Subject: servo motor for lead-screw axes

We build small motors and positioning axes and sell them from a catalogue to machine builders and automation labs. We need a slim brushless servo motor with a holding brake, a resolver, an add-on encoder and a coupling adapter. We expect to sell 400 a year. It is a mid-priced product: buyers compare prices, but a stopped axis costs them more.

At the output it must give 0.45 N m continuously at 3000 rpm, either way, and 1.35 N m for 2 s. Our drive supplies 210 V three-phase, 1.2 A continuous and 3.6 A peak. The air is at 40 C, and the motor is bolted to an aluminium plate of 250 x 250 mm. The shaft end bears 76 N across at its middle and 39 N inwards. Cogging must stay below 0.01 N m peak to peak. With its 24 V supply off, the brake must hold 0.7 N m. Coolant splashes about, so we ask for IP65.

The drive reads a resolver and an overheat sensor. The controller reads a 5 V incremental encoder and needs steps of 0.05 degrees or finer. Users must be able to change the encoder with hand tools, without disturbing the motor's bearings. All cables end in M23 plugs.

The machine has a 28 mm register 4 mm high, four M4 threads on a 63 mm circle, and a 10 mm screw end standing out 16 mm. Without the adapter, the motor must fit our 55 mm square flange pattern: 40 x 2.5 mm spigot, four holes on 63 mm, and a 9 x 20 mm shaft with a 3 mm key.

Keep it within 300 mm long and 110 x 95 mm across, connectors included, and under 2.4 kg.

We turn, mill and wind in house. We have no back-spotfacing tool, and our winding needle needs a free lane of 1.3 mm.

# The design

## What the screw axis asks

The rated point is 0.45 N m x 314 rad/s = 141 W. Seal, bearings, encoder and iron take an estimated 0.04 N m, so the air gap must give 0.49 N m at 1.2 A, or 0.41 N m/A with warm magnets. The peak then needs (1.35 + 0.04) / 0.41 = 3.4 A, a little more with saturation, against the 3.6 A allowed. At 3000 rpm the back-EMF is 0.41 x 314 / 1.73 = 74 V between phases, well within 210 V.

Three needs shape the layout: the M4 flange screws must be reached from behind, power and signals each need an M23 connector, and the encoder must come off alone.

## Four choices that set the layout

| Choice | Alternative | Why it loses |
|---|---|---|
| Direct drive | 3:1 planetary stage on a 9000 rpm motor | A small stage has about 0.2 degrees of play, four times the step that the controller wants |
| Body 50 mm over flats, with a 60 mm rear | 60 mm square all along | It would cover the flange screws, which stand 22.3 mm from the centre lines, and add (3600 - 2293) mm2 x 101 mm x 2.7 = 0.36 kg |
| Four tie rods with nuts | Four long M3 socket screws | They would need to be about 110 mm long, which isn't a stock length |
| Encoder with its own shaft and an Oldham coupling | Hollow-shaft encoder on the motor's shaft | The sealed spigot holds the encoder still, so shaft run-out would load its bearings |

## 0.49 N m from a 44 mm stator

The rotor is 23 mm across and the stack 48 mm long. The shear in the gap is 0.49 / (2 x 19.9 cm3) = 12 kPa, modest for a motor cooled only through its housing. Nine teeth carry one coil each, 78 turns of 0.315 mm wire, three coils in series per phase. The slot mouth is 1.8 mm; two films of 0.2 mm leave 1.4 mm for the needle's 1.3 mm lane.

Nine slots and six poles cog every 360 / 18 = 20 degrees. The magnets therefore stand in two rows turned 10 degrees to each other, so that the rows' cogging cancels.

At about 6.6 ohms a phase cold, the warm copper loses 3 x 1.2² x 8.9 = 38 W. This heat crosses the shrink fit into the aluminium housing and goes on to the machine's plate. I estimate 110 C in the winding. The released brake adds 8 W and drag 0.04 x 314 = 13 W, so the rated test must include both. A thermistor bead on each phase trips at 130 C, which the PET slot liners bear.

## Shaft and bearings

The bearing centres are 107.6 mm apart, and the 76 N acts 24.5 mm in front of the front one. The 6001 in front carries 76 x 132.1 / 107.6 = 93 N, the 6000 behind 17 N. The shaft's highest nominal bending stress is about 11 MPa, under the front bearing (76 N x 24.5 mm / 170 mm3); the root of the 9 mm end comes close to it. There the peak torque adds 9.4 MPa of shear. Even a notch factor of 4 would raise the 11 MPa only to 44, against at least 300 MPa that 42CrMo4 endures in reversed bending.

The front bearing is fixed by a shoulder and a circlip on each ring, so thrust either way ends there. The rear one floats under a wave washer of 40 N, because the aluminium body outgrows the shaft by about 0.07 mm at 60 K.

| At the rotor | Needed | Given |
|---|---|---|
| Continuous torque | 0.45 N m | 0.41 x 1.2 - 0.04 = 0.45 N m |
| Peak torque | 1.35 N m | 1.35 N m at about 3.5 A (estimate) |
| Jaw coupling | 1.35 N m | 5 N m |
| Holding torque | 0.7 N m | 0.8 N m |

## The brake in front of the rear bearing

The bought brake, 40 x 23 mm, sits in a cup of the brake housing and reaches into the empty rear of the stator housing. Its springs press with 90 N. At a friction of 0.35 on mean radii of 13.4 and 12.1 mm they hold 0.35 x 90 x 25.5 = 0.80 N m. The stator's leads pass the brake in two notches, sleeved all the way.

## Corners shared by rods and screws

The M4 washers reach in to 27.0 mm from the axis, while the housing's corners stand at 28.5 mm. Four flutes, 30 mm long, cut the corners back to 26.8 mm. The rods stand aside of them, at 58 degrees and 25.2 mm out. There they lie outside the 44 mm registers and their O-rings, so the rod holes need no seals. At 0.6 N m each rod pulls about 0.6 / (0.2 x 3 mm) = 1 kN.

## Wires, plugs and coolant

Two 26 mm connector flanges at a 28.6 mm pitch need 54.6 mm, which fits the 60 mm rear block. Four wells lead the wires back into the rear shield. Every lead but earth passes a keyed plug pair there, tied to a guard tube round the encoder's coupling. O-rings seal the registers and the elbows' swivels, gaskets the connector ports, and a lip seal the shaft. A drain in the adapter keeps liquid off the lip seal when that side is down.

## How the pieces are made at 400 a year

| Piece | Material | Process and what it asks |
|---|---|---|
| Adapter | aluminium A356 | sand-cast with 1 degree of draft; screw seats ball-milled, as there is no back-spotfacer |
| Front shield | 6061-T6 | turned in two chuckings, then milled |
| Stator housing | 6063-T6 | extruded with its rod channels, then bored |
| Brake housing, rear shield | 6061-T6 | milled from block; registers open to front or rear |
| Laminations (96) | M400-50A | progressive die, as 38,400 a year are needed |
| End insulators (2) | PBT-GF30 V0 | moulded, with a flat for the gate |
| Slot wedges (9) | PBT-GF30 V0 | sawn from extruded profile |
| Slot liners (9) | PET | laser-cut, folded hot |
| Shaft | 42CrMo4 | turned, milled, seal land hardened, seats ground |
| Rotor yoke | 11SMnPb30 | turned, hexagons milled |
| End rings (2) | brass C360 | turned; drilled for balance |
| Magnet sleeve | stainless 304 | sawn tube |
| Encoder clamps (2), resolver cleats (3) | 11SMnPb30 | turned |
| Connector gaskets (2), rating plate | NBR; aluminium 1050 | laser-cut |

Aluminium suits the housings for heat and for mass: the stator housing alone would gain 77 cm3 x 5.1 = 0.39 kg in steel.

The housing, at about 90 C, burns a hand, so the rating plate bears a hot-surface sign, on the side where the encoder's connector stands out. The laser cuts the sign through the plate, and the black housing shows in it.

Magnets, bearings, seals, brake, resolver, encoder, both couplings, connectors, plugs and fasteners are bought.

## Building it and opening it again

1. Wind and varnish the stator, then drop it into the heated housing.
2. Build and balance the rotor, fit it to the front shield, and guide both into the stator.
3. Fit bearing, brake and rods into the brake housing. Push it on with the brake released, and tighten the nuts.
4. Fit connectors, earth lead and resolver; trim the resolver against the magnets.
5. Screw on the rear shield, then mate and tie the plugs.
6. Clamp on the encoder. Fit coupling, adapter and rating plate last.

Two M3 screws free the encoder, and the Oldham coupling parts as it is pulled off. Two holes in the adapter let a key reach the jaw coupling's screws.

## Check against the brief

| Target | Verdict |
|---|---|
| 0.45 N m at 3000 rpm, 1.2 A, 40 C air | to be tested; the estimate has no margin, and a shortfall would call for a longer stack |
| 1.35 N m for 2 s within 3.6 A | to be tested; about 3.5 A estimated |
| 76 N across, 39 N inwards | met; 93 N and the washer's 40 N on a front bearing rated 5.1 kN, 44 MPa of 300 in the notched shaft |
| Cogging below 0.01 N m | to be tested; 0.002 estimated |
| Brake holds 0.7 N m | to be tested hot; 0.8 N m rated, but friction must stay above 0.31, or a stronger brake is needed |
| Steps of 0.05 degrees | met; 360 / (4 x 2048) = 0.044 |
| Resolver, overheat sensor, M23 plugs | met; one resolver, three PTC beads, three M23 connectors |
| IP65 | to be tested |
| Encoder changed with hand tools | met; the index offset must be entered again |
| Machine face and 55 mm flange pattern | met; the 4 mm register clears the coupling by 1 mm, as the screw end does the spider; flange, spigot, holes, shaft and key have the sizes asked |
| 300 x 110 x 95 mm | met; 265.5 x 98.4 x 85 |
| Under 2.4 kg | to be tested; 1.95 to 2.1 kg estimated |
| No back-spotfacer; 1.3 mm needle lane | met |
| Mid price at 400 a year | not costed; pieces, bought units and tooling must be priced before release |

These weak spots remain:

- Without a plate to take its heat, the motor would trip just short of rated torque; the catalogue must say so.
- The PET liners hold the trip at 130 C, although the wire is class F.
- Hot and worn by 0.05 mm, the brake's magnet pulls an estimated 115 N against 90 N of springs. This stays open: its release must be measured at the lowest supply voltage, to set a wear limit.
- The encoder is rated for 100 C beside a housing at about 90 C. Also open: if it runs hotter than its rating, a hardier encoder must be bought.
- The brake cup's wall is only 1.2 mm thick behind its O-ring groove.

Still open:

- The sign warns of the hot housing, but doesn't say how long it stays hot. The manual still lacks the cooling time to wait before the encoder is changed; it must be measured before release.

design.py (build123d, millimetres) builds the pieces and their assembly, and ends with product, the parts list, where each made piece names the folder of its shop programs. Its other words: bodies: what moves as one, the first standing still; joins: how the copies of a body hold; joints: a tree, each at 0 in the pose drawn; after: joints that move first; stops: copies that meet at the end of a range; springs: their two ends; cables: drawn only; order: each copy with the way it comes from, and how far; show: about six seconds of the product at work; stands: false if it is held, hung or bolted down; mounted: what a wall, door or bench holds; in_place: wound, tied or threaded where it sits; yearly: how many are made in a year; spec: the ratings, loads, sizes and flows of such a product; drives: what moves each axis. Part 1 of 3:

FILE: design.py
"""Brushless servo motor, 0.45 N m at 3000 rpm, with brake, resolver, add-on encoder and coupling adapter. The shaft runs along z, output up."""

import math

from build123d import *


# ---------------------------------------------------------------- common sizes
PLAY = 0.04  # a spigot under its bore
BOND = 0.04  # a glued piece under its seat
SLIP = 0.02  # a shaft under a hub that slides on
GRIP = 0.02  # parts of the connectors over their seats
ROTOR_GRIP = 0.03  # the ground shaft over the H7 bores of rotor and brake hub: 0.007 at the least
SHRINK_GRIP = 0.08  # the stack over the housing's H7 bore, which is heated to 160 C; a rise of 80 K in service takes 0.04 of it
BEARING_GRIP = 0.005  # k5 seats
LEAD = 0.5  # lead-in chamfers
EDGE = 0.3  # broken edges
CORD, CORD_GROOVE_W, CORD_GROOVE_DEEP = 1, 1.4, 0.8  # O-rings
CORD_AT = 1.2  # from a spigot's root to its groove
PITCH = {2: 0.4, 2.5: 0.45, 3: 0.5, 4: 0.7}
M3_CLEAR, M3_BORE, M25_CLEAR = 3.4, 6, 2.7
SMALL_KEY = (2, 8, 1.2)  # DIN 6885: width, length, depth in the shaft; one clocks the magnets and one the resolver
DRILL_POINT = 140

# ---------------------------------------------------------------- the stack, from the encoder's rear face
COVER_L, ENCODER_L, REAR_L, BLOCK_L, HOUSING_L, FLANGE_T, ADAPTER_L = 33.5, 46, 24, 37, 101, 7, 50.5
Z_REAR = ENCODER_L
Z_BLOCK = Z_REAR + REAR_L
Z_HOUSING = Z_BLOCK + BLOCK_L
Z_SHIELD = Z_HOUSING + HOUSING_L
Z_FACE = Z_SHIELD + FLANGE_T

# ---------------------------------------------------------------- adapter
ADAPTER_W, ADAPTER_R, NECK_D, NECK_FILLET = 56, 5.5, 38, 3.5
ADAPTER_REAR_T, ADAPTER_FRONT_T = 8.2, 5.4  # at the flanges' thin edges
DRAFT = 1
SEAM_W, SEAM_H = 1.6, 0.3  # the fettled parting line on the neck
ADAPTER_BORE = 28  # H7, the machine's register
ADAPTER_RECESS_DEEP = 3
MOUNT_HOLE, MOUNT_SPOT_D, MOUNT_SPOT_T = 4.5, 9.5, 4.5  # the flat takes an ISO 7089 M4 washer
MOUNT_SPOT_R = 1.5  # the seats under the flange are ball-milled, as no back-spotfacer is at hand
KEY_HOLE, DRAIN_D = 6, 3  # on the far side: a key reaches each of the coupling's screws, and nothing stands over the shaft seal

# ---------------------------------------------------------------- front shield: 55 frame, spigot 40 g6 x 2.5, four holes on PCD 63
FLANGE_W, FLANGE_CORNER_D, FLANGE_PCD, FLANGE_HOLE = 55, 74, 63, 5.5
PILOT_D, PILOT_L = 40, 2.5
SHIELD_SPIGOT_L, SHIELD_BOSS_D, SHIELD_BOSS_L = 5, 36, 12
FRONT_BEARING = (12, 28, 8)  # 6001
REAR_BEARING = (10, 26, 8)  # 6000
FRONT_SEAT_AT = -1  # the bearing's shoulder, from the flange's underside
SHIELD_BORE = 24  # room for the circlip pliers
SEAL_BORE, SEAL_D, SEAL_W, SEAL_DEEP = 11, 26, 7, 7.8  # DIN 3760 AS; its land is thinner than the circlip's bore, so the clip passes clear of it
BORE_CLIP_GROOVE, BORE_CLIP_SLOT, BORE_CLIP_T = 29.4, 1.3, 1.2  # DIN 472 28 x 1.2
SHAFT_CLIP_GROOVE, SHAFT_CLIP_SLOT, SHAFT_CLIP_T = 11.5, 1.1, 1  # DIN 471 12 x 1
TIE_R, TIE_ANGLE, TIE_L, TIE_THREAD, TIE_IN = 25.2, 58, 114, 7.5, 6.5  # M3 rods of class 8.8, set and locked in the brake housing on the bench
TIE_WELL, TIE_SINK = 9, 4  # their nuts lie under the adapter and take a nut driver at 0.6 N m

# ---------------------------------------------------------------- stator housing
HOUSING_W, HOUSING_CORNER_D = 50, 57
FLUTE_D, FLUTE_R, FLUTE_L, FLUTE_END_R = 10, 31.8, 30, 4
HOUSING_VOID, HOUSING_BORE, TIE_VOID = 42, 44, 3.5
HOUSING_REAR_SEAT = 7

# ---------------------------------------------------------------- stator: 9 slots, a coil on each tooth, in star
COIL_TURNS, COIL_WIRE = 78, 0.315  # wound for the rated torque at the shaft with warm magnets
SLOTS, SHEETS, SHEET_T = 9, 96, 0.5  # a sheet is added or left out until the bonded stack has its length within 0.25
STACK_AT = 32  # from the housing's rear face
STATOR_D, STATOR_BORE = HOUSING_BORE + SHRINK_GRIP, 23.8
TOOTH_W, SHOE_AT, YOKE_AT, SLOT_BACK, SLOT_MOUTH, SLOT_R, LIP_R = 4.4, 12.6, 18.4, 19.3, 1.8, 0.5, 0.2
INSULATOR_D, INSULATOR_T, CROWN_R = 41.5, 2.5, 1  # a rounded crown on each tooth takes the wire's bend
GATE_FLAT = 0.5  # on the insulator's rim, so that the stub of its gate clears the housing
LINER_T, LINER_PROUD, LINER_END = 0.2, 3, 12.1  # it stands out of the stack at both ends and wraps the shoes' tips: 2.5 of creepage or more
WEDGE_HEAD, WEDGE_STEM, WEDGE_PROUD = 0.5, 1, 6  # the head shuts the slot, the stem parts its two phases
NEEDLE_LANE, COIL_END, COIL_TAIL, COIL_TAIL_AT = 1.3, 3.5, 4, (15.5, 1.5)  # copper fills 48 % of what the winding needle leaves
THERMISTOR, PTC_TEETH = (2.4, 5, 3.4), (0, 1, 2)  # a bead in its sleeve, on a coil of each phase
STACK_L = SHEETS * SHEET_T
CROWN_AT = INSULATOR_T + CROWN_R
COIL_IN, COIL_OUT = SHOE_AT + LINER_T + WEDGE_HEAD, YOKE_AT - LINER_T - 0.1
Z_STACK = Z_HOUSING + STACK_AT
Z_TURNS = Z_STACK - CROWN_AT - COIL_END  # where the rear end turns end

# ---------------------------------------------------------------- rotor: 6 poles in two rows, air gap 0.4
POLES, MAGNET_W, MAGNET_CROWN_R = 6, 9.6, 9  # the magnets fill their flats, so each stops its neighbour within 0.1
ROW_TURNS = (10, 0)  # the rows stand half a cogging period apart, which cancels it
YOKE_AF, ROTOR_SEAT_D, END_RING_T, YOKE_NOTCH_L = 17, 14, 3, 8.5
SLEEVE_D, SLEEVE_T, SLEEVE_PLAY = 23, 0.3, 0.4  # the end rings centre the sleeve; its play over the magnets is filled with epoxy
SLEEVE_BORE, SLEEVE_L = SLEEVE_D - 2 * SLEEVE_T, STACK_L + 2 * END_RING_T
MAGNET_D, MAGNET_L, END_RING_D = SLEEVE_BORE - SLEEVE_PLAY, STACK_L / len(ROW_TURNS), SLEEVE_BORE - BOND

# ---------------------------------------------------------------- brake housing: the resolver from the rear; bearing and brake from the front
BLOCK_W, BLOCK_PAD = 60, 1.5  # the pad is the connectors' side
ROOM_D, ROOM_L = 52, 10.5  # the rear shield's register
RESOLVER_SEAT_L, RESOLVER_ROOM_D, RESOLVER_ROOM_L = 15.5, 34, 18.5
BLOCK_HOLE, REAR_SEAT_AT, BRAKE_FACE_AT, BLOCK_SPIGOT_L = 21, 20, 30, 6
WAVE_H, WAVE_T, WAVE_D = 1.4, 0.3, (21.4, 25.6)  # the washer is 2.4 high when free
WELL_D, WELL_R, WELL_ANGLE, WELL_L = 10.5, 20.5, 30, 30.5  # four straight ways for the leads: two from the ports, two from stator and brake
ELBOW_Y, ELBOW_AT, ELBOW_SCREWS = 14.3, 22.7, 19.8
PORT_D, PORT_DEEP, ELBOW_THREAD = 15, 13.5, 6
EARTH_R, EARTH_ANGLE, EARTH_TURN, EARTH_THREAD = 22.3, 263, 152, 7.5  # on the room's floor
PLATE_W, PLATE_H, PLATE_R, PLATE_T = 51, 36, 2, 0.3
SIGN_AT, SIGN_R, SIGN_SIDE, SIGN_LINE = (14, -2), 6, 16, 1.2  # the hot-surface sign: a triangle, open at its corners so that its middle stays on the plate
GASKET_D, GASKET_T, GASKET_SQUEEZE = 22, 0.5, 0.1  # it lies in a recess, so the connector's flange seats on bare metal
X_PAD = -BLOCK_W / 2 - BLOCK_PAD
Z_FLOOR = Z_BLOCK + ROOM_L
Z_REAR_BEARING = Z_BLOCK + REAR_SEAT_AT + WAVE_H
Z_BRAKE = Z_BLOCK + BRAKE_FACE_AT
Z_ELBOW = Z_BLOCK + ELBOW_AT

# ---------------------------------------------------------------- brake, measured from the back of its magnet
BRAKE_D, BRAKE_L, BRAKE_BORE, BRAKE_PCD, BRAKE_HOLE, BRAKE_THREAD = 40, 23, 12.5, 35, 3.2, 8
BRAKE_FLANGE_T, DISC_T, ARMATURE_T, BRAKE_GAP, BRAKE_SLEEVE = 2, 2.5, 2.5, 0.2, 4.6
DISC_D, DISC_BOSS_D, BRAKE_FLANGE_BORE, ARMATURE_BORE = 29.5, 23, 24, 13
BRAKE_COIL, BRAKE_COIL_L = (20.5, 29.5), 13  # against 90 N of springs it pulls 180 N cold, 145 N at 100 C, and 115 N at 100 C with 0.05 of wear
SPRING_D, SPRING_WIRE, SPRING_POCKET = 4, 0.7, 10  # 14 free, 30 N each as fitted
BRAKE_LEAD_WAY, BRAKE_LEAD_SLOT = -38, (2.4, 6)
NOTCH_R, NOTCH_ANGLE, LEAD_SLEEVE, LEAD_SLEEVE_OUT = 17.9, 25, (3, 4, 28), 1  # the stator's leads pass the brake straight, sleeved all the way
HUB_BORE, HUB_AF, HUB_D, HUB_L, HUB_CLEAR, HUB_KEY = 12, 16, 19, 9, 0.7, (4, 8, 2.5)  # the key: width, length, depth in the shaft
DISC_AT = BRAKE_L - BRAKE_FLANGE_T - DISC_T
ARMATURE_AT = DISC_AT - ARMATURE_T
POLE_AT = ARMATURE_AT - BRAKE_GAP
Z_HUB = Z_BRAKE + DISC_AT + HUB_CLEAR

# ---------------------------------------------------------------- resolver
RESOLVER_D, RESOLVER_L, RESOLVER_CORE_L, RESOLVER_FRONT, RESOLVER_COIL_D = 37, 16, 6, 2.5, 33
RESOLVER_ROTOR_D, RESOLVER_GAP, RESOLVER_HUB_D, RESOLVER_BORE = 20, 0.3, 12, 8
CLEAT_R, CLEAT_THREAD, CLEAT_HEAD, CLEAT_SHANK_D = 21, 7, (7.6, 1.5), 4.8
CLEAT_SHANK_L = RESOLVER_CORE_L - (RESOLVER_SEAT_L - ROOM_L)
Z_RESOLVER = Z_BLOCK + RESOLVER_SEAT_L + RESOLVER_FRONT - RESOLVER_L

# ---------------------------------------------------------------- rear shield: the encoder's register, and the room for the leads' plugs
RECESS_D, RECESS_CORD_AT = 50, 0.9
REAR_SPIGOT_L, REAR_SPIGOT_BORE, WEB_AT, WEB_T = 4.5, 48, 22.5, 2.5
GUARD_D, GUARD_AF, GUARD_BORE, GUARD_AT = 24, 21, 18, 4  # a tube that keeps the leads off the coupling; the plugs are tied on its flats
WINDOW_R, WINDOW_W, WINDOW_ANGLE = 18.5, 11, 42
REAR_SCREW_AT, REAR_SINK, REAR_THREAD = 21, 5, 7.5
PLUG_L, PLUG_T, PLUG_RIM, PLUG_OUT = GUARD_D, 4.4, 1.9, 8  # a mated pair
POWER_WAYS, SIGNAL_WAYS = (3, 2, 1, 3), (1.25, 2, 2, 6)  # pitch, and the ways over the tie, empty beside it and under it
STRAP_W, STRAP_T, STRAP_HEAD = 2.5, 1, (3.6, 5, 4.7)
PLUG_Y = (GUARD_AF + PLUG_T) / 2
Z_STRAP = Z_REAR + WEB_AT - PLUG_RIM - 2 * POWER_WAYS[0]

# ---------------------------------------------------------------- encoder: synchro flange 58, spigot 50 x 3, shaft 6 x 10
ENCODER_D, SYNCHRO_D, SYNCHRO_W, SYNCHRO_T = 58, 52, 3, 4
COVER_EDGE = 1
ENCODER_SPIGOT_L, ENCODER_SHAFT_L, COVER_SCREW_R = 3, 10, 22
CLAMP_R, CLAMP_ANGLE, CLAMP_HEAD, CLAMP_SHANK_D, CLAMP_THREAD = 35, -40, (15, 2.7), 11.6, 7
CLAMP_DRAW = 0.3  # a clamp's shank is this much short, so that its head bites when rim, seat and shank are 0.2 off together
SOCKET_AT, SOCKET_SCREW_ANGLE = 13, 28
SOCKET_PORT = 18
OLDHAM_D, OLDHAM_HUB_L, OLDHAM_DISC_L, OLDHAM_TENON, OLDHAM_PLAY, SET_SCREW_L = 16, 5.5, 6, (4, 2.5), 0.5, 4

# ---------------------------------------------------------------- shaft: end 9 x 20 with a key 3 x 3
SHAFT_END_D, SHAFT_END_L, END_KEY = 9, 20, (3, 16, 1.8)
SEAL_NOSE, SEAL_LAND_L, COLLAR_D, RELIEVED = (9.6, 1.2), 8, 16, 0.2
NUT_PITCH, NUT_AF, NUT_T, THREAD_L, RELIEF_D, RELIEF_W = 1, 13, 4, 6, 6.5, 1.5  # M8 x 1, tightened to 2 N m
TAIL_D, TAIL_L, TAIL_FLAT = 6, 6.5, (0.5, 4)
Z_THREAD = Z_RESOLVER - NUT_T - NUT_PITCH
Z_SHAFT = Z_THREAD - TAIL_L
Z_COLLAR = Z_STACK + STACK_L + END_RING_T
Z_FRONT_BEARING = Z_SHIELD + FRONT_SEAT_AT - FRONT_BEARING[2]
Z_SHOULDER = Z_FACE + PILOT_L
Z_TIP = Z_SHOULDER + SHAFT_END_L
Z_END_KEY, Z_FLAT = Z_TIP - SHAFT_END_L / 2, Z_THREAD - OLDHAM_HUB_L / 2
Z_OLDHAM = Z_THREAD - OLDHAM_HUB_L - OLDHAM_PLAY - OLDHAM_DISC_L  # the disc's rear face

# ---------------------------------------------------------------- jaw coupling
COUPLING_D, COUPLING_HUB_L, JAW_L, JAW_GAP, JAW_ROOT_D, MACHINE_SHAFT = 25, 11, 10, 1, 12, 10
COUPLING_SLIT, COUPLING_SCREW_AT = 1, (8, 3.5)

# ---------------------------------------------------------------- M23 x 1 connectors
M23, MOUTH_BORE = 23, 20
BASE_W, BASE_T, TUBE_D, LEG_AT, LEG_D = 26, 2.6, 21, 18.3, 22
HOOD_D, HOOD_W, HOOD_DROP, HOOD_SPLIT, HOOD_LIP = 26.6, 24.6, 8.3, 17.5, 2.5
COLLAR_TOP, COLLAR_END, ELBOW_COLLAR_D, MOUTH_END = 11.4, 26.5, 25.4, 42.5
LEDGE, RIB, SPINE = (18, 26.6, 4.2), (4.8, 2.2), (2, 5)
SADDLE_D, SADDLE_H, SADDLE_T, SOCKET_FOOT_D, SOCKET_FOOT_AT, SOCKET_END = 35.6, 24, 1.5, 24, 32.5, 55
LOCK_AT, LOCK_SCREW = 5.2, (2.5, 3)  # the screw in the hood's side, which locks it on the flange's spigot
BASE_BORE, SWIVEL_D, SWIVEL_END, SWIVEL_CORD_AT = 14, 18, 9.2, 7.1
TUBE_BORE, LEG_BORE, MOUTH_DEEP, INSERT_L, CONTACT_TAIL, CONTACT_PIN = 17, 18, 12, 8, 3, 9
POWER_PIN, SIGNAL_PIN, POWER_PIN_R, EARTH_SPRING = 2, 1, 5.5, (3, 0.4, 2.5)
CONTACT_END = MOUTH_DEEP + INSERT_L + CONTACT_TAIL  # from a mouth to where the wires end


def polar(r, angle, side=0):
    """The point r out at that angle, and side to the left of it."""
    c, s = math.cos(math.radians(angle)), math.sin(math.radians(angle))
    return (r * c - side * s, r * s + side * c)


def ring_of(r, count, start=0):
    return [polar(r, start + 360 / count * k) for k in range(count)]


FLANGE_HOLES = ring_of(FLANGE_PCD / 2, 4, 45)
TIE_HOLES = [polar(TIE_R, a) for a in (TIE_ANGLE, 180 - TIE_ANGLE, 180 + TIE_ANGLE, -TIE_ANGLE)]
WELLS = [polar(WELL_R, a) for a in (WELL_ANGLE, 180 - WELL_ANGLE, 180 + WELL_ANGLE, -WELL_ANGLE)]
NOTCH_WAYS = (-NOTCH_ANGLE, NOTCH_ANGLE)
FLUTES = ring_of(FLUTE_R, 4, 45)
BRAKE_HOLES, BRAKE_SPRINGS = ring_of(BRAKE_PCD / 2, 3), ring_of(BRAKE_PCD / 2, 3, 60)
REAR_HOLES = [(x * REAR_SCREW_AT, y * REAR_SCREW_AT) for x, y in ((1, 1), (-1, 1), (-1, -1), (1, -1))]
CLEAT_HOLES, CLAMP_HOLES = ring_of(CLEAT_R, 3, 60), ring_of(CLAMP_R, 2, CLAMP_ANGLE)
COVER_HOLES = ring_of(COVER_SCREW_R, 3, 90)
KEY_HOLES = [(way * COUPLING_SCREW_AT[0], Z_TIP - Z_FACE + JAW_GAP + JAW_L / 2 + way * (JAW_GAP + JAW_L / 2 + COUPLING_HUB_L / 2)) for way in (-1, 1)]
DRAIN = (0, PILOT_L + DRAIN_D / 2)
BASE_HOLES = [(u * ELBOW_SCREWS / 2, v * ELBOW_SCREWS / 2) for u in (-1, 1) for v in (-1, 1)]
PORTS = [(-ELBOW_Y, ELBOW_AT), (ELBOW_Y, ELBOW_AT)]
SOCKET_WAYS = (270 - SOCKET_SCREW_ANGLE, 270 + SOCKET_SCREW_ANGLE)
POWER_PINS = ring_of(POWER_PIN_R, 6)  # the first is earth
SIGNAL_PINS = [*ring_of(6.2, 9), *ring_of(2.4, 3, 20)]
UP, DOWN = (Align.CENTER, Align.CENTER, Align.MIN), (Align.CENTER, Align.CENTER, Align.MAX)


# ================================================================ features that several pieces share
def section(points):
    """Half a section to revolve about z, from (diameter, z) corners."""
    with BuildSketch(Plane.XZ) as half:
        with BuildLine():
            Polyline(*[(d / 2, z) for d, z in points], close=True)
        make_face()
    return half.sketch


def annulus(inner, outer, z0, z1):
    return section([(inner, z0), (outer, z0), (outer, z1), (inner, z1)])


def cord_groove(bore, root, way):
    """The O-ring's groove in a spigot that stands from z = root, upward (way 1) or downward."""
    return annulus(bore - 2 * CORD_GROOVE_DEEP, bore, root + way * CORD_AT, root + way * (CORD_AT + CORD_GROOVE_W))


def spigot(d, root, end, lead=LEAD):
    return section([(0, root), (d, root), (d, end - math.copysign(lead, end - root)), (d - 2 * lead, end), (0, end)])


def bore(d, mouth, floor, lead=LEAD):
    return section([(0, mouth), (d + 2 * lead, mouth), (d, mouth + math.copysign(lead, floor - mouth)), (d, floor), (0, floor)])


def hub_keyway(d, key, length):
    """What a key on +x needs of a hub that stands on z = 0."""
    with BuildPart() as keyway:
        Box(d / 2 + key[0] - key[2] + 0.2, key[0], length, align=(Align.MIN, Align.CENTER, Align.MIN))
    return keyway.part


def drilled_depth(d, thread):
    return thread + 3 * PITCH[d]


def tapped_hole(d, thread):
    """What drill and tap take out of a blind hole whose mouth is at the origin."""
    core, deep = d - PITCH[d], drilled_depth(d, thread)
    with BuildPart() as hole:
        revolve(section([(0, 0), (d, 0), (d, -thread), (core, -thread), (core, -deep), (0, -deep - core / 2 / math.tan(math.radians(DRILL_POINT / 2)))]), Axis.Z)
    return hole.part


def on_top(points, z):
    return [Location((x, y, z)) for x, y in points]


def from_below(points, z):
    return [Location((x, y, z), (180, 0, 0)) for x, y in points]


def on_pad(points, x):
    return [Location((x, y, z), (0, -90, 0)) for y, z in points]


def radial(r, angle, z):
    return Location(Plane((*polar(r, angle), z), z_dir=(*polar(1, angle), 0)))


# ================================================================ made pieces
def adapter_casting(stock=0):
    """The adapter's outside as cast, parted at x = 0, with stock on both end faces."""
    half = ADAPTER_W / 2
    rise = half * math.tan(math.radians(DRAFT))
    low, high = ADAPTER_REAR_T, ADAPTER_L - ADAPTER_FRONT_T
    with BuildPart() as casting:
        with BuildSketch(Plane.XY.offset(-stock - rise)) as plan:
            Polygon((-half, -half), (0, -half - rise), (half, -half), (half, half), (0, half + rise), (-half, half), align=None)
            fillet([v for v in plan.vertices() if abs(v.X) > 1], ADAPTER_R)
        extrude(amount=ADAPTER_L + 2 * (stock + rise))
        crown = rise if stock else 0
        with BuildSketch(Plane.XZ):
            Polygon((-half, -stock), (0, -stock - crown), (half, -stock), (half, low), (0, low + rise), (-half, low), align=None)
            Polygon((-half, high), (0, high - rise), (half, high), (half, ADAPTER_L + stock), (0, ADAPTER_L + stock + crown), (-half, ADAPTER_L + stock), align=None)
        extrude(amount=ADAPTER_W, both=True, mode=Mode.INTERSECT)
        with BuildSketch(Plane.XZ):
            with Locations((0, ADAPTER_L / 2)):
                Rectangle(NECK_D / 2 + NECK_FILLET, ADAPTER_L - 2, align=(Align.MIN, Align.CENTER))
            with Locations((NECK_D / 2, (low + high) / 2)):
                RectangleRounded(half, high - low, NECK_FILLET, align=(Align.MIN, Align.CENTER), mode=Mode.SUBTRACT)
        revolve(axis=Axis.Z)
        with BuildSketch(Plane.XY.offset(low)):
            with PolarLocations(NECK_D / 2, 2, start_angle=90):
                Polygon((SEAM_H, 0), (-SEAM_H, SEAM_W), (-SEAM_H, -SEAM_W), align=None)
        extrude(amount=high - low)
    return casting.part


def make_adapter():
    with BuildPart() as seat:
        Cylinder(MOUNT_SPOT_D / 2 + MOUNT_SPOT_R, 2 * MOUNT_SPOT_R, align=DOWN)
        fillet(seat.edges().group_by(Axis.Z)[-1], MOUNT_SPOT_R)
    with BuildPart() as adapter:
        add(adapter_casting())
        revolve(bore(ADAPTER_BORE, ADAPTER_L, 0), Axis.Z, mode=Mode.SUBTRACT)
        revolve(bore(PILOT_D, 0, ADAPTER_RECESS_DEEP), Axis.Z, mode=Mode.SUBTRACT)
        with Locations(*on_top(FLANGE_HOLES, 0)):
            Cylinder(4 / 2, ADAPTER_L / 2, align=UP, mode=Mode.SUBTRACT)  # M4
        with Locations(*on_top(FLANGE_HOLES, ADAPTER_L)):
            Cylinder(MOUNT_HOLE / 2, ADAPTER_L / 2, align=DOWN, mode=Mode.SUBTRACT)
        with Locations(*on_top(FLANGE_HOLES, ADAPTER_L - MOUNT_SPOT_T)):
            add(seat.part, mode=Mode.SUBTRACT)
        with BuildSketch(Plane.XZ):
            with Locations(*KEY_HOLES):
                Circle(KEY_HOLE / 2)
            with Locations(DRAIN):
                Circle(DRAIN_D / 2)
        extrude(amount=-ADAPTER_W, mode=Mode.SUBTRACT)
    return adapter.part


def make_front_shield():
    seat, top = FRONT_SEAT_AT - FRONT_BEARING[2], FLANGE_T + PILOT_L
    with BuildPart() as shield:
        with BuildSketch():
            Circle(FLANGE_CORNER_D / 2)
            Rectangle(FLANGE_W, FLANGE_W, mode=Mode.INTERSECT)
        extrude(amount=FLANGE_T)
        revolve(spigot(PILOT_D - SLIP, FLANGE_T, top), Axis.Z)
        revolve(spigot(HOUSING_BORE - PLAY, 0, -SHIELD_SPIGOT_L), Axis.Z)
        revolve(spigot(SHIELD_BOSS_D, 0, -SHIELD_BOSS_L), Axis.Z)
        revolve(cord_groove(HOUSING_BORE, 0, -1), Axis.Z, mode=Mode.SUBTRACT)
        revolve(bore(FRONT_BEARING[1], -SHIELD_BOSS_L, FRONT_SEAT_AT), Axis.Z, mode=Mode.SUBTRACT)
        revolve(annulus(0, BORE_CLIP_GROOVE, seat - BORE_CLIP_SLOT, seat), Axis.Z, mode=Mode.SUBTRACT)
        revolve(bore(SEAL_D, top, top - SEAL_DEEP), Axis.Z, mode=Mode.SUBTRACT)
        Hole(SHIELD_BORE / 2)
        with Locations(*FLANGE_HOLES):
            Hole(FLANGE_HOLE / 2)
        with Locations(*on_top(TIE_HOLES, FLANGE_T)):
            CounterBoreHole(M3_CLEAR / 2, TIE_WELL / 2, TIE_SINK)
    return shield.part


def make_stator_housing():
    with BuildPart() as flute:
        Cylinder(FLUTE_D / 2, FLUTE_L, align=DOWN)
        fillet(flute.edges().group_by(Axis.Z)[0], FLUTE_END_R)
    with BuildPart() as housing:
        with BuildSketch():
            Circle(HOUSING_CORNER_D / 2)
            Rectangle(HOUSING_W, HOUSING_W, mode=Mode.INTERSECT)
            Circle(HOUSING_VOID / 2, mode=Mode.SUBTRACT)
            with Locations(*TIE_HOLES):
                Circle(TIE_VOID / 2, mode=Mode.SUBTRACT)
        extrude(amount=HOUSING_L)
        revolve(bore(HOUSING_BORE, HOUSING_L, STACK_AT), Axis.Z, mode=Mode.SUBTRACT)
        revolve(bore(HOUSING_BORE, 0, HOUSING_REAR_SEAT), Axis.Z, mode=Mode.SUBTRACT)
        with Locations(*on_top(FLUTES, HOUSING_L)):
            add(flute.part, mode=Mode.SUBTRACT)
    return housing.part


def make_brake_housing():
    top = BLOCK_L + BLOCK_SPIGOT_L
    with BuildPart() as block:
        with Locations((-BLOCK_PAD / 2, 0, 0)):
            Box(BLOCK_W + BLOCK_PAD, BLOCK_W, BLOCK_L, align=UP)
        chamfer(block.edges().group_by(Axis.Z)[0] + block.edges().group_by(Axis.Z)[-1], EDGE)
        revolve(spigot(HOUSING_BORE - PLAY, BLOCK_L, top), Axis.Z)
        revolve(cord_groove(HOUSING_BORE, BLOCK_L, 1), Axis.Z, mode=Mode.SUBTRACT)
        revolve(bore(ROOM_D, 0, ROOM_L), Axis.Z, mode=Mode.SUBTRACT)
        revolve(bore(RESOLVER_D, ROOM_L, RESOLVER_SEAT_L), Axis.Z, mode=Mode.SUBTRACT)
        revolve(annulus(0, RESOLVER_ROOM_D, RESOLVER_SEAT_L, RESOLVER_ROOM_L), Axis.Z, mode=Mode.SUBTRACT)
        revolve(bore(BRAKE_D, top, BRAKE_FACE_AT), Axis.Z, mode=Mode.SUBTRACT)
        revolve(bore(REAR_BEARING[1], BRAKE_FACE_AT, REAR_SEAT_AT), Axis.Z, mode=Mode.SUBTRACT)
        Hole(BLOCK_HOLE / 2)
        with Locations(*WELLS):
            Cylinder(WELL_D / 2, WELL_L, align=UP, mode=Mode.SUBTRACT)
        with Locations(*on_pad(PORTS, X_PAD)):
            Cylinder(PORT_D / 2, PORT_DEEP, align=DOWN, mode=Mode.SUBTRACT)
        with Locations(*on_pad([(y + u, z + v) for y, z in PORTS for u, v in BASE_HOLES], X_PAD)):
            add(tapped_hole(2.5, ELBOW_THREAD), mode=Mode.SUBTRACT)
        with Locations(*on_top(TIE_HOLES, BLOCK_L)):
            add(tapped_hole(3, TIE_THREAD), mode=Mode.SUBTRACT)
        with Locations(*on_top(BRAKE_HOLES, BRAKE_FACE_AT)):
            add(tapped_hole(3, BRAKE_THREAD), mode=Mode.SUBTRACT)
        with Locations(*from_below([polar(EARTH_R, EARTH_ANGLE)], ROOM_L)):
            add(tapped_hole(3, EARTH_THREAD), mode=Mode.SUBTRACT)
        with Locations(*from_below(CLEAT_HOLES, ROOM_L)):
            add(tapped_hole(2.5, CLEAT_THREAD), mode=Mode.SUBTRACT)
        with Locations(*from_below(REAR_HOLES, 0)):
            add(tapped_hole(3, REAR_THREAD), mode=Mode.SUBTRACT)
    return block.part


def make_rear_shield():
    top = REAR_L + REAR_SPIGOT_L
    with BuildPart() as shield:
        Box(BLOCK_W, BLOCK_W, REAR_L, align=UP)
        chamfer(shield.edges().group_by(Axis.Z)[0] + shield.edges().group_by(Axis.Z)[-1], EDGE)
        revolve(spigot(ROOM_D - PLAY, REAR_L, top), Axis.Z)
        revolve(cord_groove(ROOM_D, REAR_L, 1), Axis.Z, mode=Mode.SUBTRACT)
        revolve(annulus(0, REAR_SPIGOT_BORE, WEB_AT + WEB_T, top), Axis.Z, mode=Mode.SUBTRACT)
        revolve(bore(RECESS_D, 0, WEB_AT, EDGE), Axis.Z, mode=Mode.SUBTRACT)
        revolve(annulus(0, RECESS_D + 2 * CORD_GROOVE_DEEP, RECESS_CORD_AT, RECESS_CORD_AT + CORD_GROOVE_W), Axis.Z, mode=Mode.SUBTRACT)
        with BuildSketch(Plane.XY.offset(GUARD_AT)):
            Circle(GUARD_D / 2)
            Rectangle(RECESS_D, GUARD_AF, mode=Mode.INTERSECT)
        extrude(amount=WEB_AT - GUARD_AT)
        Hole(GUARD_BORE / 2)
        with BuildSketch(Plane.XY.offset(WEB_AT)):
            for way in (0, 180):
                with BuildLine(mode=Mode.PRIVATE) as middle:
                    CenterArc((0, 0), WINDOW_R, way - WINDOW_ANGLE, 2 * WINDOW_ANGLE)
                SlotArc(middle.edge(), WINDOW_W)
        extrude(amount=WEB_T, dir=(0, 0, 1), mode=Mode.SUBTRACT)
        with Locations(*from_below(REAR_HOLES, 0)):
            CounterBoreHole(M3_CLEAR / 2, M3_BORE / 2, REAR_SINK)
        with Locations(*from_below(CLAMP_HOLES, 0)):
            add(tapped_hole(3, CLAMP_THREAD), mode=Mode.SUBTRACT)
    return shield.part


def synchro_clamp(head, shank_d, grips, hole):
    """The head's clamping face is z = 0; the shank is a little shorter than the rim that it grips."""
    with BuildPart() as clamp:
        Cylinder(head[0] / 2, head[1], align=DOWN)
        chamfer(clamp.edges().group_by(Axis.Z)[0], EDGE)
        Cylinder(shank_d / 2, grips - CLAMP_DRAW, align=UP)
        Hole(hole / 2)
    return clamp.part


def make_encoder_clamp():
    return synchro_clamp(CLAMP_HEAD, CLAMP_SHANK_D, SYNCHRO_T, M3_CLEAR)


def make_resolver_cleat():
    return synchro_clamp(CLEAT_HEAD, CLEAT_SHANK_D, CLEAT_SHANK_L, M25_CLEAR)


def along_shoe(inset, y):
    """In the slot about +x, on its -y side: the point at y that lies inset behind the shoe."""
    x0, y0 = polar(SHOE_AT + inset, -180 / SLOTS)
    return (x0 + (y - y0) * math.tan(math.radians(180 / SLOTS)), y)


def slot_corners(inset=0):
    """That side's corners, inset into the slot: (x, y, radius) at the lip, the shoe, the yoke and the slot's back."""
    half, back = 180 / SLOTS, SLOT_BACK - inset
    shoe, yoke = (polar(x, -half, TOOTH_W / 2 + inset) for x in (SHOE_AT + inset, YOKE_AT - inset))
    hollow = [shoe, yoke, (back, yoke[1] + (back - yoke[0]) / math.tan(math.radians(half)))]
    return [(*along_shoe(inset, inset - SLOT_MOUTH / 2), LIP_R + inset), *[(x, y, SLOT_R - inset) for x, y in hollow]]


def slot_line(start, inset=0):
    """Round a slot from its mouth at x = start to its mouth."""
    side = [(start, inset - SLOT_MOUTH / 2, 0), *slot_corners(inset)]
    return [*side, *[(x, -y, r) for x, y, r in side[::-1]]]


def rounded_polygon(corners):
    with BuildSketch() as shape:
        Polygon(*[(x, y) for x, y, r in corners], align=None)
        for x, y, r in corners:
            if r:
                fillet(shape.vertices().sort_by_distance((x, y, 0))[0], r)
    return shape.sketch


SLOT_PUNCH = slot_line(STATOR_BORE / 2 - 1)


def stator_plate(d, thickness):
    """A tooth lies on +x."""
    slot = rounded_polygon(SLOT_PUNCH)
    with BuildPart() as plate:
        with BuildSketch():
            Circle(d / 2)
            Circle(STATOR_BORE / 2, mode=Mode.SUBTRACT)
            with PolarLocations(0, SLOTS, start_angle=180 / SLOTS):
                add(slot, mode=Mode.SUBTRACT)
        extrude(amount=thickness)
    return plate.part


def make_lamination():
    return stator_plate(STATOR_D, SHEET_T)


def make_end_insulator():
    with BuildPart() as crown:
        Box(YOKE_AT - SHOE_AT, TOOTH_W, CROWN_AT, align=UP)
        fillet(crown.edges().filter_by(Axis.X).group_by(Axis.Z)[-1], CROWN_R)
    with BuildPart() as insulator:
        add(stator_plate(INSULATOR_D, INSULATOR_T))
        with Locations((INSULATOR_D / 2 - GATE_FLAT, 0, 0)):
            Box(INSULATOR_D, INSULATOR_D, INSULATOR_T, align=(Align.MIN, Align.CENTER, Align.MIN), mode=Mode.SUBTRACT)
        with PolarLocations((SHOE_AT + YOKE_AT) / 2, SLOTS):
            add(crown.part)
    return insulator.part


def make_slot_liner():
    with BuildPart() as liner:
        extrude(rounded_polygon([*slot_line(LINER_END), *slot_line(LINER_END, LINER_T)[::-1]]), STACK_L + 2 * LINER_PROUD, dir=(0, 0, 1))
    return liner.part


def wedge_outline():
    """A nose in the slot's mouth, a head on the liner's lips and a stem between the coils."""
    nose, stem = LINER_T - SLOT_MOUTH / 2, -WEDGE_STEM / 2
    head = [polar(x, -180 / SLOTS, TOOTH_W / 2 + SLOT_R) for x in (SHOE_AT + LINER_T, COIL_IN)]
    side = [(LINER_END, nose), along_shoe(LINER_T, nose), *head, along_shoe(COIL_IN - SHOE_AT, stem), (SLOT_BACK - LINER_T, stem)]
    return [*side, *[(x, -y) for x, y in side[::-1]]]


def make_slot_wedge():
    with BuildPart() as wedge:
        with BuildSketch():
            Polygon(*wedge_outline(), align=None)
        extrude(amount=STACK_L + 2 * WEDGE_PROUD)
    return wedge.part


def shaft_steps():
    """(diameter, height at which it ends), from the tail up to the collar and from the tip down to it."""
    clip = Z_FRONT_BEARING + FRONT_BEARING[2]
    rear = [(TAIL_D - SLIP, Z_THREAD), (RESOLVER_BORE, Z_THREAD + THREAD_L + RELIEF_W), (RESOLVER_BORE - SLIP, Z_RESOLVER + RESOLVER_L),
            (REAR_BEARING[0] - RELIEVED, Z_REAR_BEARING), (REAR_BEARING[0] + BEARING_GRIP, Z_REAR_BEARING + REAR_BEARING[2]),
            (HUB_BORE - RELIEVED, Z_HUB), (HUB_BORE + ROTOR_GRIP, Z_HUB + HUB_L), (ROTOR_SEAT_D - RELIEVED, Z_STACK - END_RING_T), (ROTOR_SEAT_D + ROTOR_GRIP, Z_COLLAR)]
    front = [(SHAFT_END_D, Z_SHOULDER), (SEAL_BORE - SLIP, Z_SHOULDER - SEAL_LAND_L), (FRONT_BEARING[0] - SLIP, clip), (FRONT_BEARING[0] + BEARING_GRIP, Z_FRONT_BEARING), (COLLAR_D, Z_COLLAR)]
    return rear, front


def shaft_contour(steps, start, way):
    """(diameter, z) corners of a row of steps from a free end, each with its lead-in."""
    points, last = [], 0
    for d, end in steps:
        rise = (d - last) / 2
        if start == Z_SHOULDER:
            points += [(SEAL_NOSE[0], start), (d, start + way * SEAL_NOSE[1])]
        elif rise > 2 * EDGE:
            lead = EDGE if last else LEAD
            points += [(d - 2 * lead, start), (d, start + way * lead)]
        else:
            points += [(d, start + way * LEAD * (rise > SLIP))]
        points += [(d, end)]
        start, last = end, d
    return points


SHAFT_GROOVES = [(RELIEF_D, Z_THREAD + THREAD_L, RELIEF_W), (SHAFT_CLIP_GROOVE, Z_FRONT_BEARING + FRONT_BEARING[2], SHAFT_CLIP_SLOT)]
KEYWAYS = [(SHAFT_END_D, Z_END_KEY, *END_KEY), (HUB_BORE, Z_HUB + HUB_L / 2, *HUB_KEY),
           (ROTOR_SEAT_D, Z_STACK + STACK_L - SMALL_KEY[1] / 2, *SMALL_KEY), (RESOLVER_BORE, Z_RESOLVER + RESOLVER_L - SMALL_KEY[1] * 3 / 4, *SMALL_KEY)]


def make_shaft():
    """Its origin is the motor's, so its sizes are the heights above."""
    rear, front = shaft_steps()
    with BuildPart() as shaft:
        revolve(section([(0, Z_SHAFT), *shaft_contour(rear, Z_SHAFT, 1), *shaft_contour(front, Z_TIP, -1)[::-1], (0, Z_TIP)]), Axis.Z)
        for d, z, width in SHAFT_GROOVES:
            revolve(annulus(d, COLLAR_D, z, z + width), Axis.Z, mode=Mode.SUBTRACT)
        for d, z, width, length, deep in KEYWAYS:
            with BuildSketch(Plane.YZ.offset(d / 2 - deep)):
                with Locations((0, z)):
                    SlotOverall(length, width, rotation=90)
            extrude(amount=d, mode=Mode.SUBTRACT)
        with Locations((TAIL_D - TAIL_FLAT[0], 0, Z_FLAT)):
            Box(TAIL_D, TAIL_D, TAIL_FLAT[1], mode=Mode.SUBTRACT)
    return shaft.part


def make_rotor_yoke():
    """A hexagon for each row of magnets; the notch at the front takes the key."""
    with BuildPart() as yoke:
        for row, turn in enumerate(ROW_TURNS):
            with BuildSketch(Plane.XY.offset(row * MAGNET_L)):
                RegularPolygon(YOKE_AF / 2, POLES, major_radius=False, rotation=turn)
            extrude(amount=MAGNET_L)
        revolve(bore(ROTOR_SEAT_D, STACK_L, 0), Axis.Z, mode=Mode.SUBTRACT)
        with Locations((0, 0, STACK_L)):
            Box(YOKE_AF, SMALL_KEY[0], YOKE_NOTCH_L, align=(Align.MIN, Align.CENTER, Align.MAX), mode=Mode.SUBTRACT)
    return yoke.part


def make_end_ring():
    with BuildPart() as ring:
        Cylinder(END_RING_D / 2, END_RING_T, align=UP)
        chamfer(ring.edges().filter_by(GeomType.CIRCLE), EDGE)
        revolve(bore(ROTOR_SEAT_D, END_RING_T, 0), Axis.Z, mode=Mode.SUBTRACT)
    return ring.part


def tube(inner, outer, length, edge=0):
    with BuildPart() as ring:
        Cylinder(outer / 2, length, align=UP)
        Hole(inner / 2)
        if edge:
            chamfer(ring.edges().filter_by(GeomType.CIRCLE), edge)
    return ring.part


def make_magnet_sleeve():
    return tube(SLEEVE_BORE, SLEEVE_D, SLEEVE_L)


def make_connector_gasket():
    return tube(PORT_D, GASKET_D, GASKET_T)


def make_rating_plate():
    """The hot-surface sign is cut through, and the black housing shows in it."""
    wave = [(0.5 * math.sin(math.radians(a)), a / 60 - 2.4) for a in range(0, 361, 30)]
    with BuildPart() as plate:
        with BuildSketch():
            RectangleRounded(PLATE_W, PLATE_H, PLATE_R)
            with Locations(SIGN_AT):
                with PolarLocations(SIGN_R, 3, start_angle=30):
                    Rectangle(SIGN_LINE, SIGN_SIDE, mode=Mode.SUBTRACT)
                with Locations((0, -3.9)):
                    Rectangle(9, SIGN_LINE, mode=Mode.SUBTRACT)
                with Locations((-2.6, 0), (0, 0), (2.6, 0)):
                    Polygon(*[(x - 0.4, y) for x, y in wave], *[(x + 0.4, y) for x, y in wave[::-1]], align=None, mode=Mode.SUBTRACT)
        extrude(amount=PLATE_T)
    return plate.part


# ================================================================ winding and magnets
def make_coil():
    """The wire on the tooth at +x, about the middle of the stack, with its two sleeved ends at the rear; its turns are one solid"""
    half, core = math.radians(180 / SLOTS), STACK_L + 2 * CROWN_AT
    with BuildPart() as coil:
        for x in (COIL_IN, COIL_OUT):
            with BuildSketch(Plane.YZ.offset(x)):
                RectangleRounded(2 * x * math.tan(half) - NEEDLE_LANE / math.cos(half), core + 2 * COIL_END, COIL_END - LEAD)
        loft(ruled=True)
        Box(STATOR_D, TOOTH_W + 2 * LINER_T, core, mode=Mode.SUBTRACT)
        with Locations(*[(COIL_TAIL_AT[0], side * COIL_TAIL_AT[1], -core / 2) for side in (-1, 1)]):
            Cylinder(0.5, COIL_END + COIL_TAIL, align=DOWN)
    return coil.part


def make_thermistor():
    with BuildPart() as bead:
        Box(*THERMISTOR, align=(Align.MIN, Align.CENTER, Align.MAX))
        fillet(bead.edges().filter_by(Axis.Z).group_by(Axis.X)[-1], THERMISTOR[0] / 2)
    return bead.part


def make_rotor_magnet():
    with BuildPart() as magnet:
        with BuildSketch():
            with Locations((YOKE_AF / 2, 0)):
                Rectangle(MAGNET_W, MAGNET_W, align=(Align.MIN, Align.CENTER))
            with Locations((MAGNET_D / 2 - MAGNET_CROWN_R, 0)):
                Circle(MAGNET_CROWN_R, mode=Mode.INTERSECT)
        extrude(amount=MAGNET_L)
    return magnet.part


# ================================================================ brake: the back of its magnet is z = 0; drawn without current, braked
def brake_plate(bore_d, notch):
    """With the two notches in which the stator's leads pass."""
    with BuildSketch() as plate:
        Circle((BRAKE_D - PLAY) / 2)
        Circle(bore_d / 2, mode=Mode.SUBTRACT)
        for way in NOTCH_WAYS:
            with Locations(polar(BRAKE_D / 2, way)):
                SlotCenterToCenter(BRAKE_D - 2 * NOTCH_R, notch, rotation=way, mode=Mode.SUBTRACT)
    return plate.sketch


def make_brake_flange():
    with BuildPart() as flange:
        extrude(brake_plate(BRAKE_FLANGE_BORE, LEAD_SLEEVE[1] + BOND), BRAKE_FLANGE_T)
        with Locations(*BRAKE_HOLES):
            Hole(BRAKE_HOLE / 2)
    return flange.part


def make_brake_body():
    with BuildPart() as body:
        extrude(brake_plate(BRAKE_BORE, LEAD_SLEEVE[1] + BOND), POLE_AT)
        revolve(annulus(*BRAKE_COIL, POLE_AT - BRAKE_COIL_L, POLE_AT), Axis.Z, mode=Mode.SUBTRACT)
        with Locations(*on_top(BRAKE_HOLES, POLE_AT)):
            Cylinder(BRAKE_SLEEVE / 2, BRAKE_L - BRAKE_FLANGE_T - POLE_AT, align=UP)
            Hole(BRAKE_HOLE / 2)
        with Locations(*on_top(BRAKE_SPRINGS, POLE_AT)):
            Cylinder(SPRING_D / 2 + 0.1, SPRING_POCKET, align=DOWN, mode=Mode.SUBTRACT)
        with Locations(Location((*polar(BRAKE_COIL[1] / 2 - LEAD, BRAKE_LEAD_WAY), 0), (0, 0, BRAKE_LEAD_WAY))):
            Box(BRAKE_D / 2, *BRAKE_LEAD_SLOT, align=(Align.MIN, Align.CENTER, Align.MIN), mode=Mode.SUBTRACT)  # the coil's leads' way out
    return body.part


def make_brake_coil():
    return tube(*BRAKE_COIL, BRAKE_COIL_L - LEAD)


def make_brake_armature():
    with BuildPart() as armature:
        with BuildSketch():
            add(brake_plate(ARMATURE_BORE, LEAD_SLEEVE[1] + 2 * LEAD))
            with PolarLocations(BRAKE_D / 2, len(BRAKE_HOLES)):
                SlotCenterToCenter(BRAKE_D - BRAKE_PCD, BRAKE_SLEEVE + 0.1, mode=Mode.SUBTRACT)  # it slides on the sleeves
        extrude(amount=ARMATURE_T)
    return armature.part


def make_brake_spring():
    return tube(SPRING_D - 2 * SPRING_WIRE, SPRING_D, SPRING_POCKET + BRAKE_GAP)


def hub_square(play):
    with BuildSketch() as square:
        Rectangle(HUB_AF + play, HUB_AF + play, rotation=45)
        Circle((HUB_D + play) / 2, mode=Mode.INTERSECT)
    return square.sketch


def make_brake_disc():
    with BuildPart() as disc:
        Cylinder(DISC_D / 2, DISC_T, align=UP)
        Cylinder(DISC_BOSS_D / 2, DISC_T + BRAKE_FLANGE_T, align=UP)
        extrude(hub_square(PLAY), DISC_T + BRAKE_FLANGE_T, mode=Mode.SUBTRACT)
    return disc.part


def make_brake_hub():
    with BuildPart() as hub:
        extrude(hub_square(0), HUB_L)
        chamfer(hub.edges().group_by(Axis.Z)[0], LEAD)
        revolve(bore(HUB_BORE, HUB_L, 0, EDGE), Axis.Z, mode=Mode.SUBTRACT)
        add(hub_keyway(HUB_BORE, HUB_KEY, HUB_L), mode=Mode.SUBTRACT)
    return hub.part


# ================================================================ resolver: its rear end is z = 0
RESOLVER_CORE_AT = RESOLVER_L - RESOLVER_FRONT - RESOLVER_CORE_L
RESOLVER_SLOTS, RESOLVER_SLOT_D = ring_of(13.5, 12), 4


def make_resolver_stator():
    with BuildPart() as core:
        revolve(annulus(RESOLVER_ROTOR_D + 2 * RESOLVER_GAP, RESOLVER_D - PLAY, RESOLVER_CORE_AT, RESOLVER_CORE_AT + RESOLVER_CORE_L), Axis.Z)
        with Locations(*RESOLVER_SLOTS):
            Hole(RESOLVER_SLOT_D / 2)
    return core.part


def make_resolver_windings():
    with BuildPart() as windings:
        with Locations(*RESOLVER_SLOTS):
            Cylinder(RESOLVER_SLOT_D / 2 - 0.1, RESOLVER_L, align=UP)
        revolve(annulus(RESOLVER_ROTOR_D + 2, RESOLVER_COIL_D, 0, RESOLVER_CORE_AT), Axis.Z)
        revolve(annulus(RESOLVER_ROTOR_D + 2, RESOLVER_COIL_D, RESOLVER_L - RESOLVER_FRONT, RESOLVER_L), Axis.Z)
    return windings.part


def make_resolver_rotor():
    with BuildPart() as rotor:
        Cylinder(RESOLVER_HUB_D / 2, RESOLVER_L, align=UP)
        revolve(annulus(0, RESOLVER_ROTOR_D, RESOLVER_CORE_AT, RESOLVER_CORE_AT + RESOLVER_CORE_L), Axis.Z)
        revolve(annulus(0, RESOLVER_ROTOR_D, 1, 2), Axis.Z)  # cheek of the rotary transformer
        revolve(bore(RESOLVER_BORE, RESOLVER_L, 0, EDGE), Axis.Z, mode=Mode.SUBTRACT)
        add(hub_keyway(RESOLVER_BORE, SMALL_KEY, RESOLVER_L), mode=Mode.SUBTRACT)
    return rotor.part


def make_resolver_rotor_coil():
    return tube(RESOLVER_HUB_D, RESOLVER_ROTOR_D - 1, RESOLVER_CORE_AT - 2)


# ================================================================ encoder: a sealed unit; its bearings, code disc, read head and line driver are not drawn
def make_encoder_flange():
    face = ENCODER_L - COVER_L
    with BuildPart() as flange:
        Cylinder(ENCODER_D / 2, face, align=UP)
        chamfer(flange.edges().filter_by(GeomType.CIRCLE), EDGE)
        revolve(annulus(SYNCHRO_D, ENCODER_D, face - SYNCHRO_T - SYNCHRO_W, face - SYNCHRO_T), Axis.Z, mode=Mode.SUBTRACT)
        revolve(spigot(RECESS_D - PLAY, face, face + ENCODER_SPIGOT_L, EDGE), Axis.Z)
        Hole((TAIL_D + SLIP) / 2)
    return flange.part


def make_encoder_cover():
    with BuildPart() as cover:
        Cylinder(ENCODER_D / 2, COVER_L, align=UP)
        chamfer(cover.edges().group_by(Axis.Z)[0], COVER_EDGE)
        chamfer(cover.edges().group_by(Axis.Z)[-1], EDGE)
        with Locations(*from_below(COVER_HOLES, 0)):
            CounterSinkHole(3 / 2, HEADS["ISO10642"][3][0] / 2, COVER_L - 2, 90)
        with Locations(*[radial(ENCODER_D / 2, way, SOCKET_AT) for way in SOCKET_WAYS]):
            Hole(2 / 2, 5)
    return cover.part


def make_encoder_shaft():
    """From the flange's rear face, with a flat on +x."""
    face = ENCODER_L - COVER_L + ENCODER_SPIGOT_L
    with BuildPart() as shaft:
        revolve(spigot(TAIL_D - SLIP, LEAD, face + ENCODER_SHAFT_L), Axis.Z)
        with Locations((TAIL_D - TAIL_FLAT[0], 0, face + 1)):
            Box(TAIL_D, TAIL_D, ENCODER_SHAFT_L, align=UP, mode=Mode.SUBTRACT)
    return shaft.part


def make_oldham_hub():
    """The tenon stands on z = 0, along y; the set screw comes from +x."""
    with BuildPart() as hub:
        Cylinder(OLDHAM_D / 2, OLDHAM_HUB_L, align=DOWN)
        chamfer(hub.edges().group_by(Axis.Z)[0], EDGE)
        with BuildSketch():
            Circle(OLDHAM_D / 2)
            Rectangle(OLDHAM_TENON[0], 2 * OLDHAM_D, mode=Mode.INTERSECT)
        extrude(amount=OLDHAM_TENON[1])
        chamfer(hub.edges().filter_by(Axis.Y).group_by(Axis.Z)[-1], LEAD)
        Hole(TAIL_D / 2)
        with Locations(radial(0, 0, -OLDHAM_HUB_L / 2)):
            Cylinder(3 / 2, OLDHAM_D, align=UP, mode=Mode.SUBTRACT)  # M3
    return hub.part


def make_oldham_disc():
    with BuildPart() as disc:
        add(tube(TAIL_D + 1, OLDHAM_D, OLDHAM_DISC_L))
        Box(2 * OLDHAM_D, *OLDHAM_TENON, align=UP, mode=Mode.SUBTRACT)
        with Locations(Location((0, 0, OLDHAM_DISC_L), (0, 0, 90))):
            Box(2 * OLDHAM_D, *OLDHAM_TENON, align=DOWN, mode=Mode.SUBTRACT)
    return disc.part

# ================================================================ coupling: the jaws stand on z = 0
def sectors(count, start):
    """Jaws, or the spider's legs: twelve fill the circle."""
    with BuildSketch() as jaws:
        with PolarLocations(0, count, start_angle=start):
            Polygon((0, 0), polar(COUPLING_D, -15), polar(COUPLING_D, 15), align=None)
        Circle(COUPLING_D / 2, mode=Mode.INTERSECT)
        Circle(JAW_ROOT_D / 2, mode=Mode.SUBTRACT)
    return jaws.sketch


def coupling_hub(shaft, key=None):
    x, seat = COUPLING_SCREW_AT
    with BuildPart() as hub:
        Cylinder(COUPLING_D / 2, COUPLING_HUB_L, align=DOWN)
        chamfer(hub.edges().group_by(Axis.Z)[0], LEAD)
        extrude(sectors(3, 0), JAW_L + JAW_GAP, dir=(0, 0, 1))
        Hole(shaft / 2)
        Box(COUPLING_D, COUPLING_SLIT, COUPLING_HUB_L, align=(Align.MAX, Align.CENTER, Align.MAX), mode=Mode.SUBTRACT)
        if key:
            with Locations((0, 0, -COUPLING_HUB_L)):
                add(hub_keyway(shaft, key, COUPLING_HUB_L), mode=Mode.SUBTRACT)
        with Locations(Location((-x, seat, -COUPLING_HUB_L / 2), (-90, 0, 0))):
            Cylinder(2.5, COUPLING_D, align=UP, mode=Mode.SUBTRACT)
            Cylinder(M25_CLEAR / 2, seat, align=DOWN, mode=Mode.SUBTRACT)
            Cylinder(2.5 / 2, COUPLING_D, align=DOWN, mode=Mode.SUBTRACT)  # M2.5
    return hub.part


def make_coupling_motor_hub():
    return coupling_hub(SHAFT_END_D, END_KEY)


def make_coupling_output_hub():
    return coupling_hub(MACHINE_SHAFT)


def make_coupling_spider():
    with BuildPart() as spider:
        extrude(sectors(6, 30), JAW_L, dir=(0, 0, 1))
        Cylinder(JAW_ROOT_D / 2, JAW_L, align=UP)
        Hole(JAW_ROOT_D / 4)
    return spider.part


# ================================================================ connectors: an elbow's origin is the middle of its seating face; it stands off toward -x
def make_elbow_base():
    """A flange with a spigot, which has a groove for the locking screw and one for an O-ring."""
    root = SWIVEL_D - 2 * CORD_GROOVE_DEEP
    with BuildPart() as swivel:
        revolve(spigot(SWIVEL_D - PLAY, BASE_T, SWIVEL_END, EDGE), Axis.Z)
        revolve(annulus(root, SWIVEL_D, LOCK_AT - LOCK_SCREW[0] / 2, LOCK_AT + LOCK_SCREW[0] / 2), Axis.Z, mode=Mode.SUBTRACT)
        revolve(annulus(root, SWIVEL_D, SWIVEL_CORD_AT, SWIVEL_CORD_AT + CORD_GROOVE_W), Axis.Z, mode=Mode.SUBTRACT)
    with BuildPart() as base:
        with BuildSketch(Plane.YZ):
            RectangleRounded(BASE_W, BASE_W, (BASE_W - ELBOW_SCREWS) / 2)
            with Locations(*BASE_HOLES):
                Circle(M25_CLEAR / 2, mode=Mode.SUBTRACT)
        extrude(amount=-BASE_T)
        with Locations(*on_pad([(0, 0)], 0)):
            add(swivel.part)
            Hole(BASE_BORE / 2)
            Cylinder((GASKET_D + LEAD) / 2, GASKET_T - GASKET_SQUEEZE, align=UP, mode=Mode.SUBTRACT)
    return base.part


def hood_shell(d, reach):
    """A mitred bend about the leg's axis, ended by a plane at 45 degrees that lies reach from the seating face."""
    mitre = Plane((-LEG_AT, 0, 0), z_dir=(-1, 0, -1))
    with BuildPart() as shell:
        with Locations((-LEG_AT, 0, 0)):
            Cylinder(d / 2, 2 * LEG_AT, rotation=(0, 0, 180))
        split(bisect_by=mitre)
        mirror(about=mitre)
        with BuildSketch(Plane.XZ):
            Polygon((-2 * LEG_AT, d), (-2 * LEG_AT, -HOOD_DROP), (-reach - 1, -HOOD_DROP), (-reach - 1, -1), (d - reach, d), align=None)
        extrude(amount=HOOD_W / 2, both=True, mode=Mode.INTERSECT)
    return shell.part


def make_elbow_hood():
    with BuildPart() as ledge:
        Box(*LEDGE)
        fillet(ledge.edges(), LEDGE[2] / 3)
    with BuildPart() as hood:
        add(hood_shell(HOOD_D, HOOD_SPLIT))
        add(hood_shell(HOOD_D - HOOD_LIP, HOOD_SPLIT - HOOD_LIP))
        with Locations(*on_pad([(0, 0)], -BASE_T)):
            Cylinder(TUBE_D / 2, LEG_AT - BASE_T, align=UP)
        with BuildSketch(Plane.XY.offset(-COLLAR_END)):
            with Locations((-LEG_AT, 0)):
                Circle(ELBOW_COLLAR_D / 2)
        extrude(amount=COLLAR_END - COLLAR_TOP)
        fillet(hood.edges().filter_by(GeomType.CIRCLE).filter_by_position(Axis.Z, -COLLAR_TOP - 0.1, -COLLAR_TOP + 0.1), 1.8)
        with Locations((-LEG_AT, 0, -COLLAR_END)):
            Cylinder(LEG_D / 2, COLLAR_END + 1, align=UP)
            with PolarLocations(LEG_D / 2, 8):
                Box(*RIB, COLLAR_END - COLLAR_TOP - LEDGE[2] + 1, align=UP)
            with Locations((0, 0, COLLAR_END - COLLAR_TOP - LEDGE[2] / 2)):
                add(ledge.part)
            with Locations((-HOOD_D / 2, 0, 1)):
                Box(*SPINE, COLLAR_END + HOOD_D / 2 - 3, align=UP)
            Cylinder(LEG_BORE / 2, COLLAR_END + TUBE_BORE / 2 - 1, align=UP, mode=Mode.SUBTRACT)
            Cylinder(M23 / 2 - 1, COLLAR_END - MOUTH_END + MOUTH_DEEP + INSERT_L, align=UP, mode=Mode.SUBTRACT)
        with Locations(*on_pad([(0, 0)], 0)):
            Cylinder(TUBE_BORE / 2, LEG_AT, align=UP, mode=Mode.SUBTRACT)
            Cylinder(SWIVEL_D / 2, SWIVEL_END + EDGE, align=UP, mode=Mode.SUBTRACT)
        with Locations(Location((-LOCK_AT, 0, 0), (90, 0, 0))):
            Cylinder(LOCK_SCREW[0] / 2, TUBE_D, align=UP, mode=Mode.SUBTRACT)  # M2.5
    return hood.part


def make_elbow_mouth():
    """Its open end is z = 0."""
    free = MOUTH_END - COLLAR_END
    with BuildPart() as mouth:
        Cylinder(M23 / 2, free, align=UP)
        fillet(mouth.edges().group_by(Axis.Z)[0], 1)
        for z in (free - 6.7, free - 3.2):
            revolve(annulus(M23 - 1.2, M23, z, z + 1), Axis.Z, mode=Mode.SUBTRACT)
        Cylinder((M23 + GRIP) / 2 - 1, MOUTH_DEEP + INSERT_L, align=UP)
        Hole(MOUTH_BORE / 2)
    return mouth.part
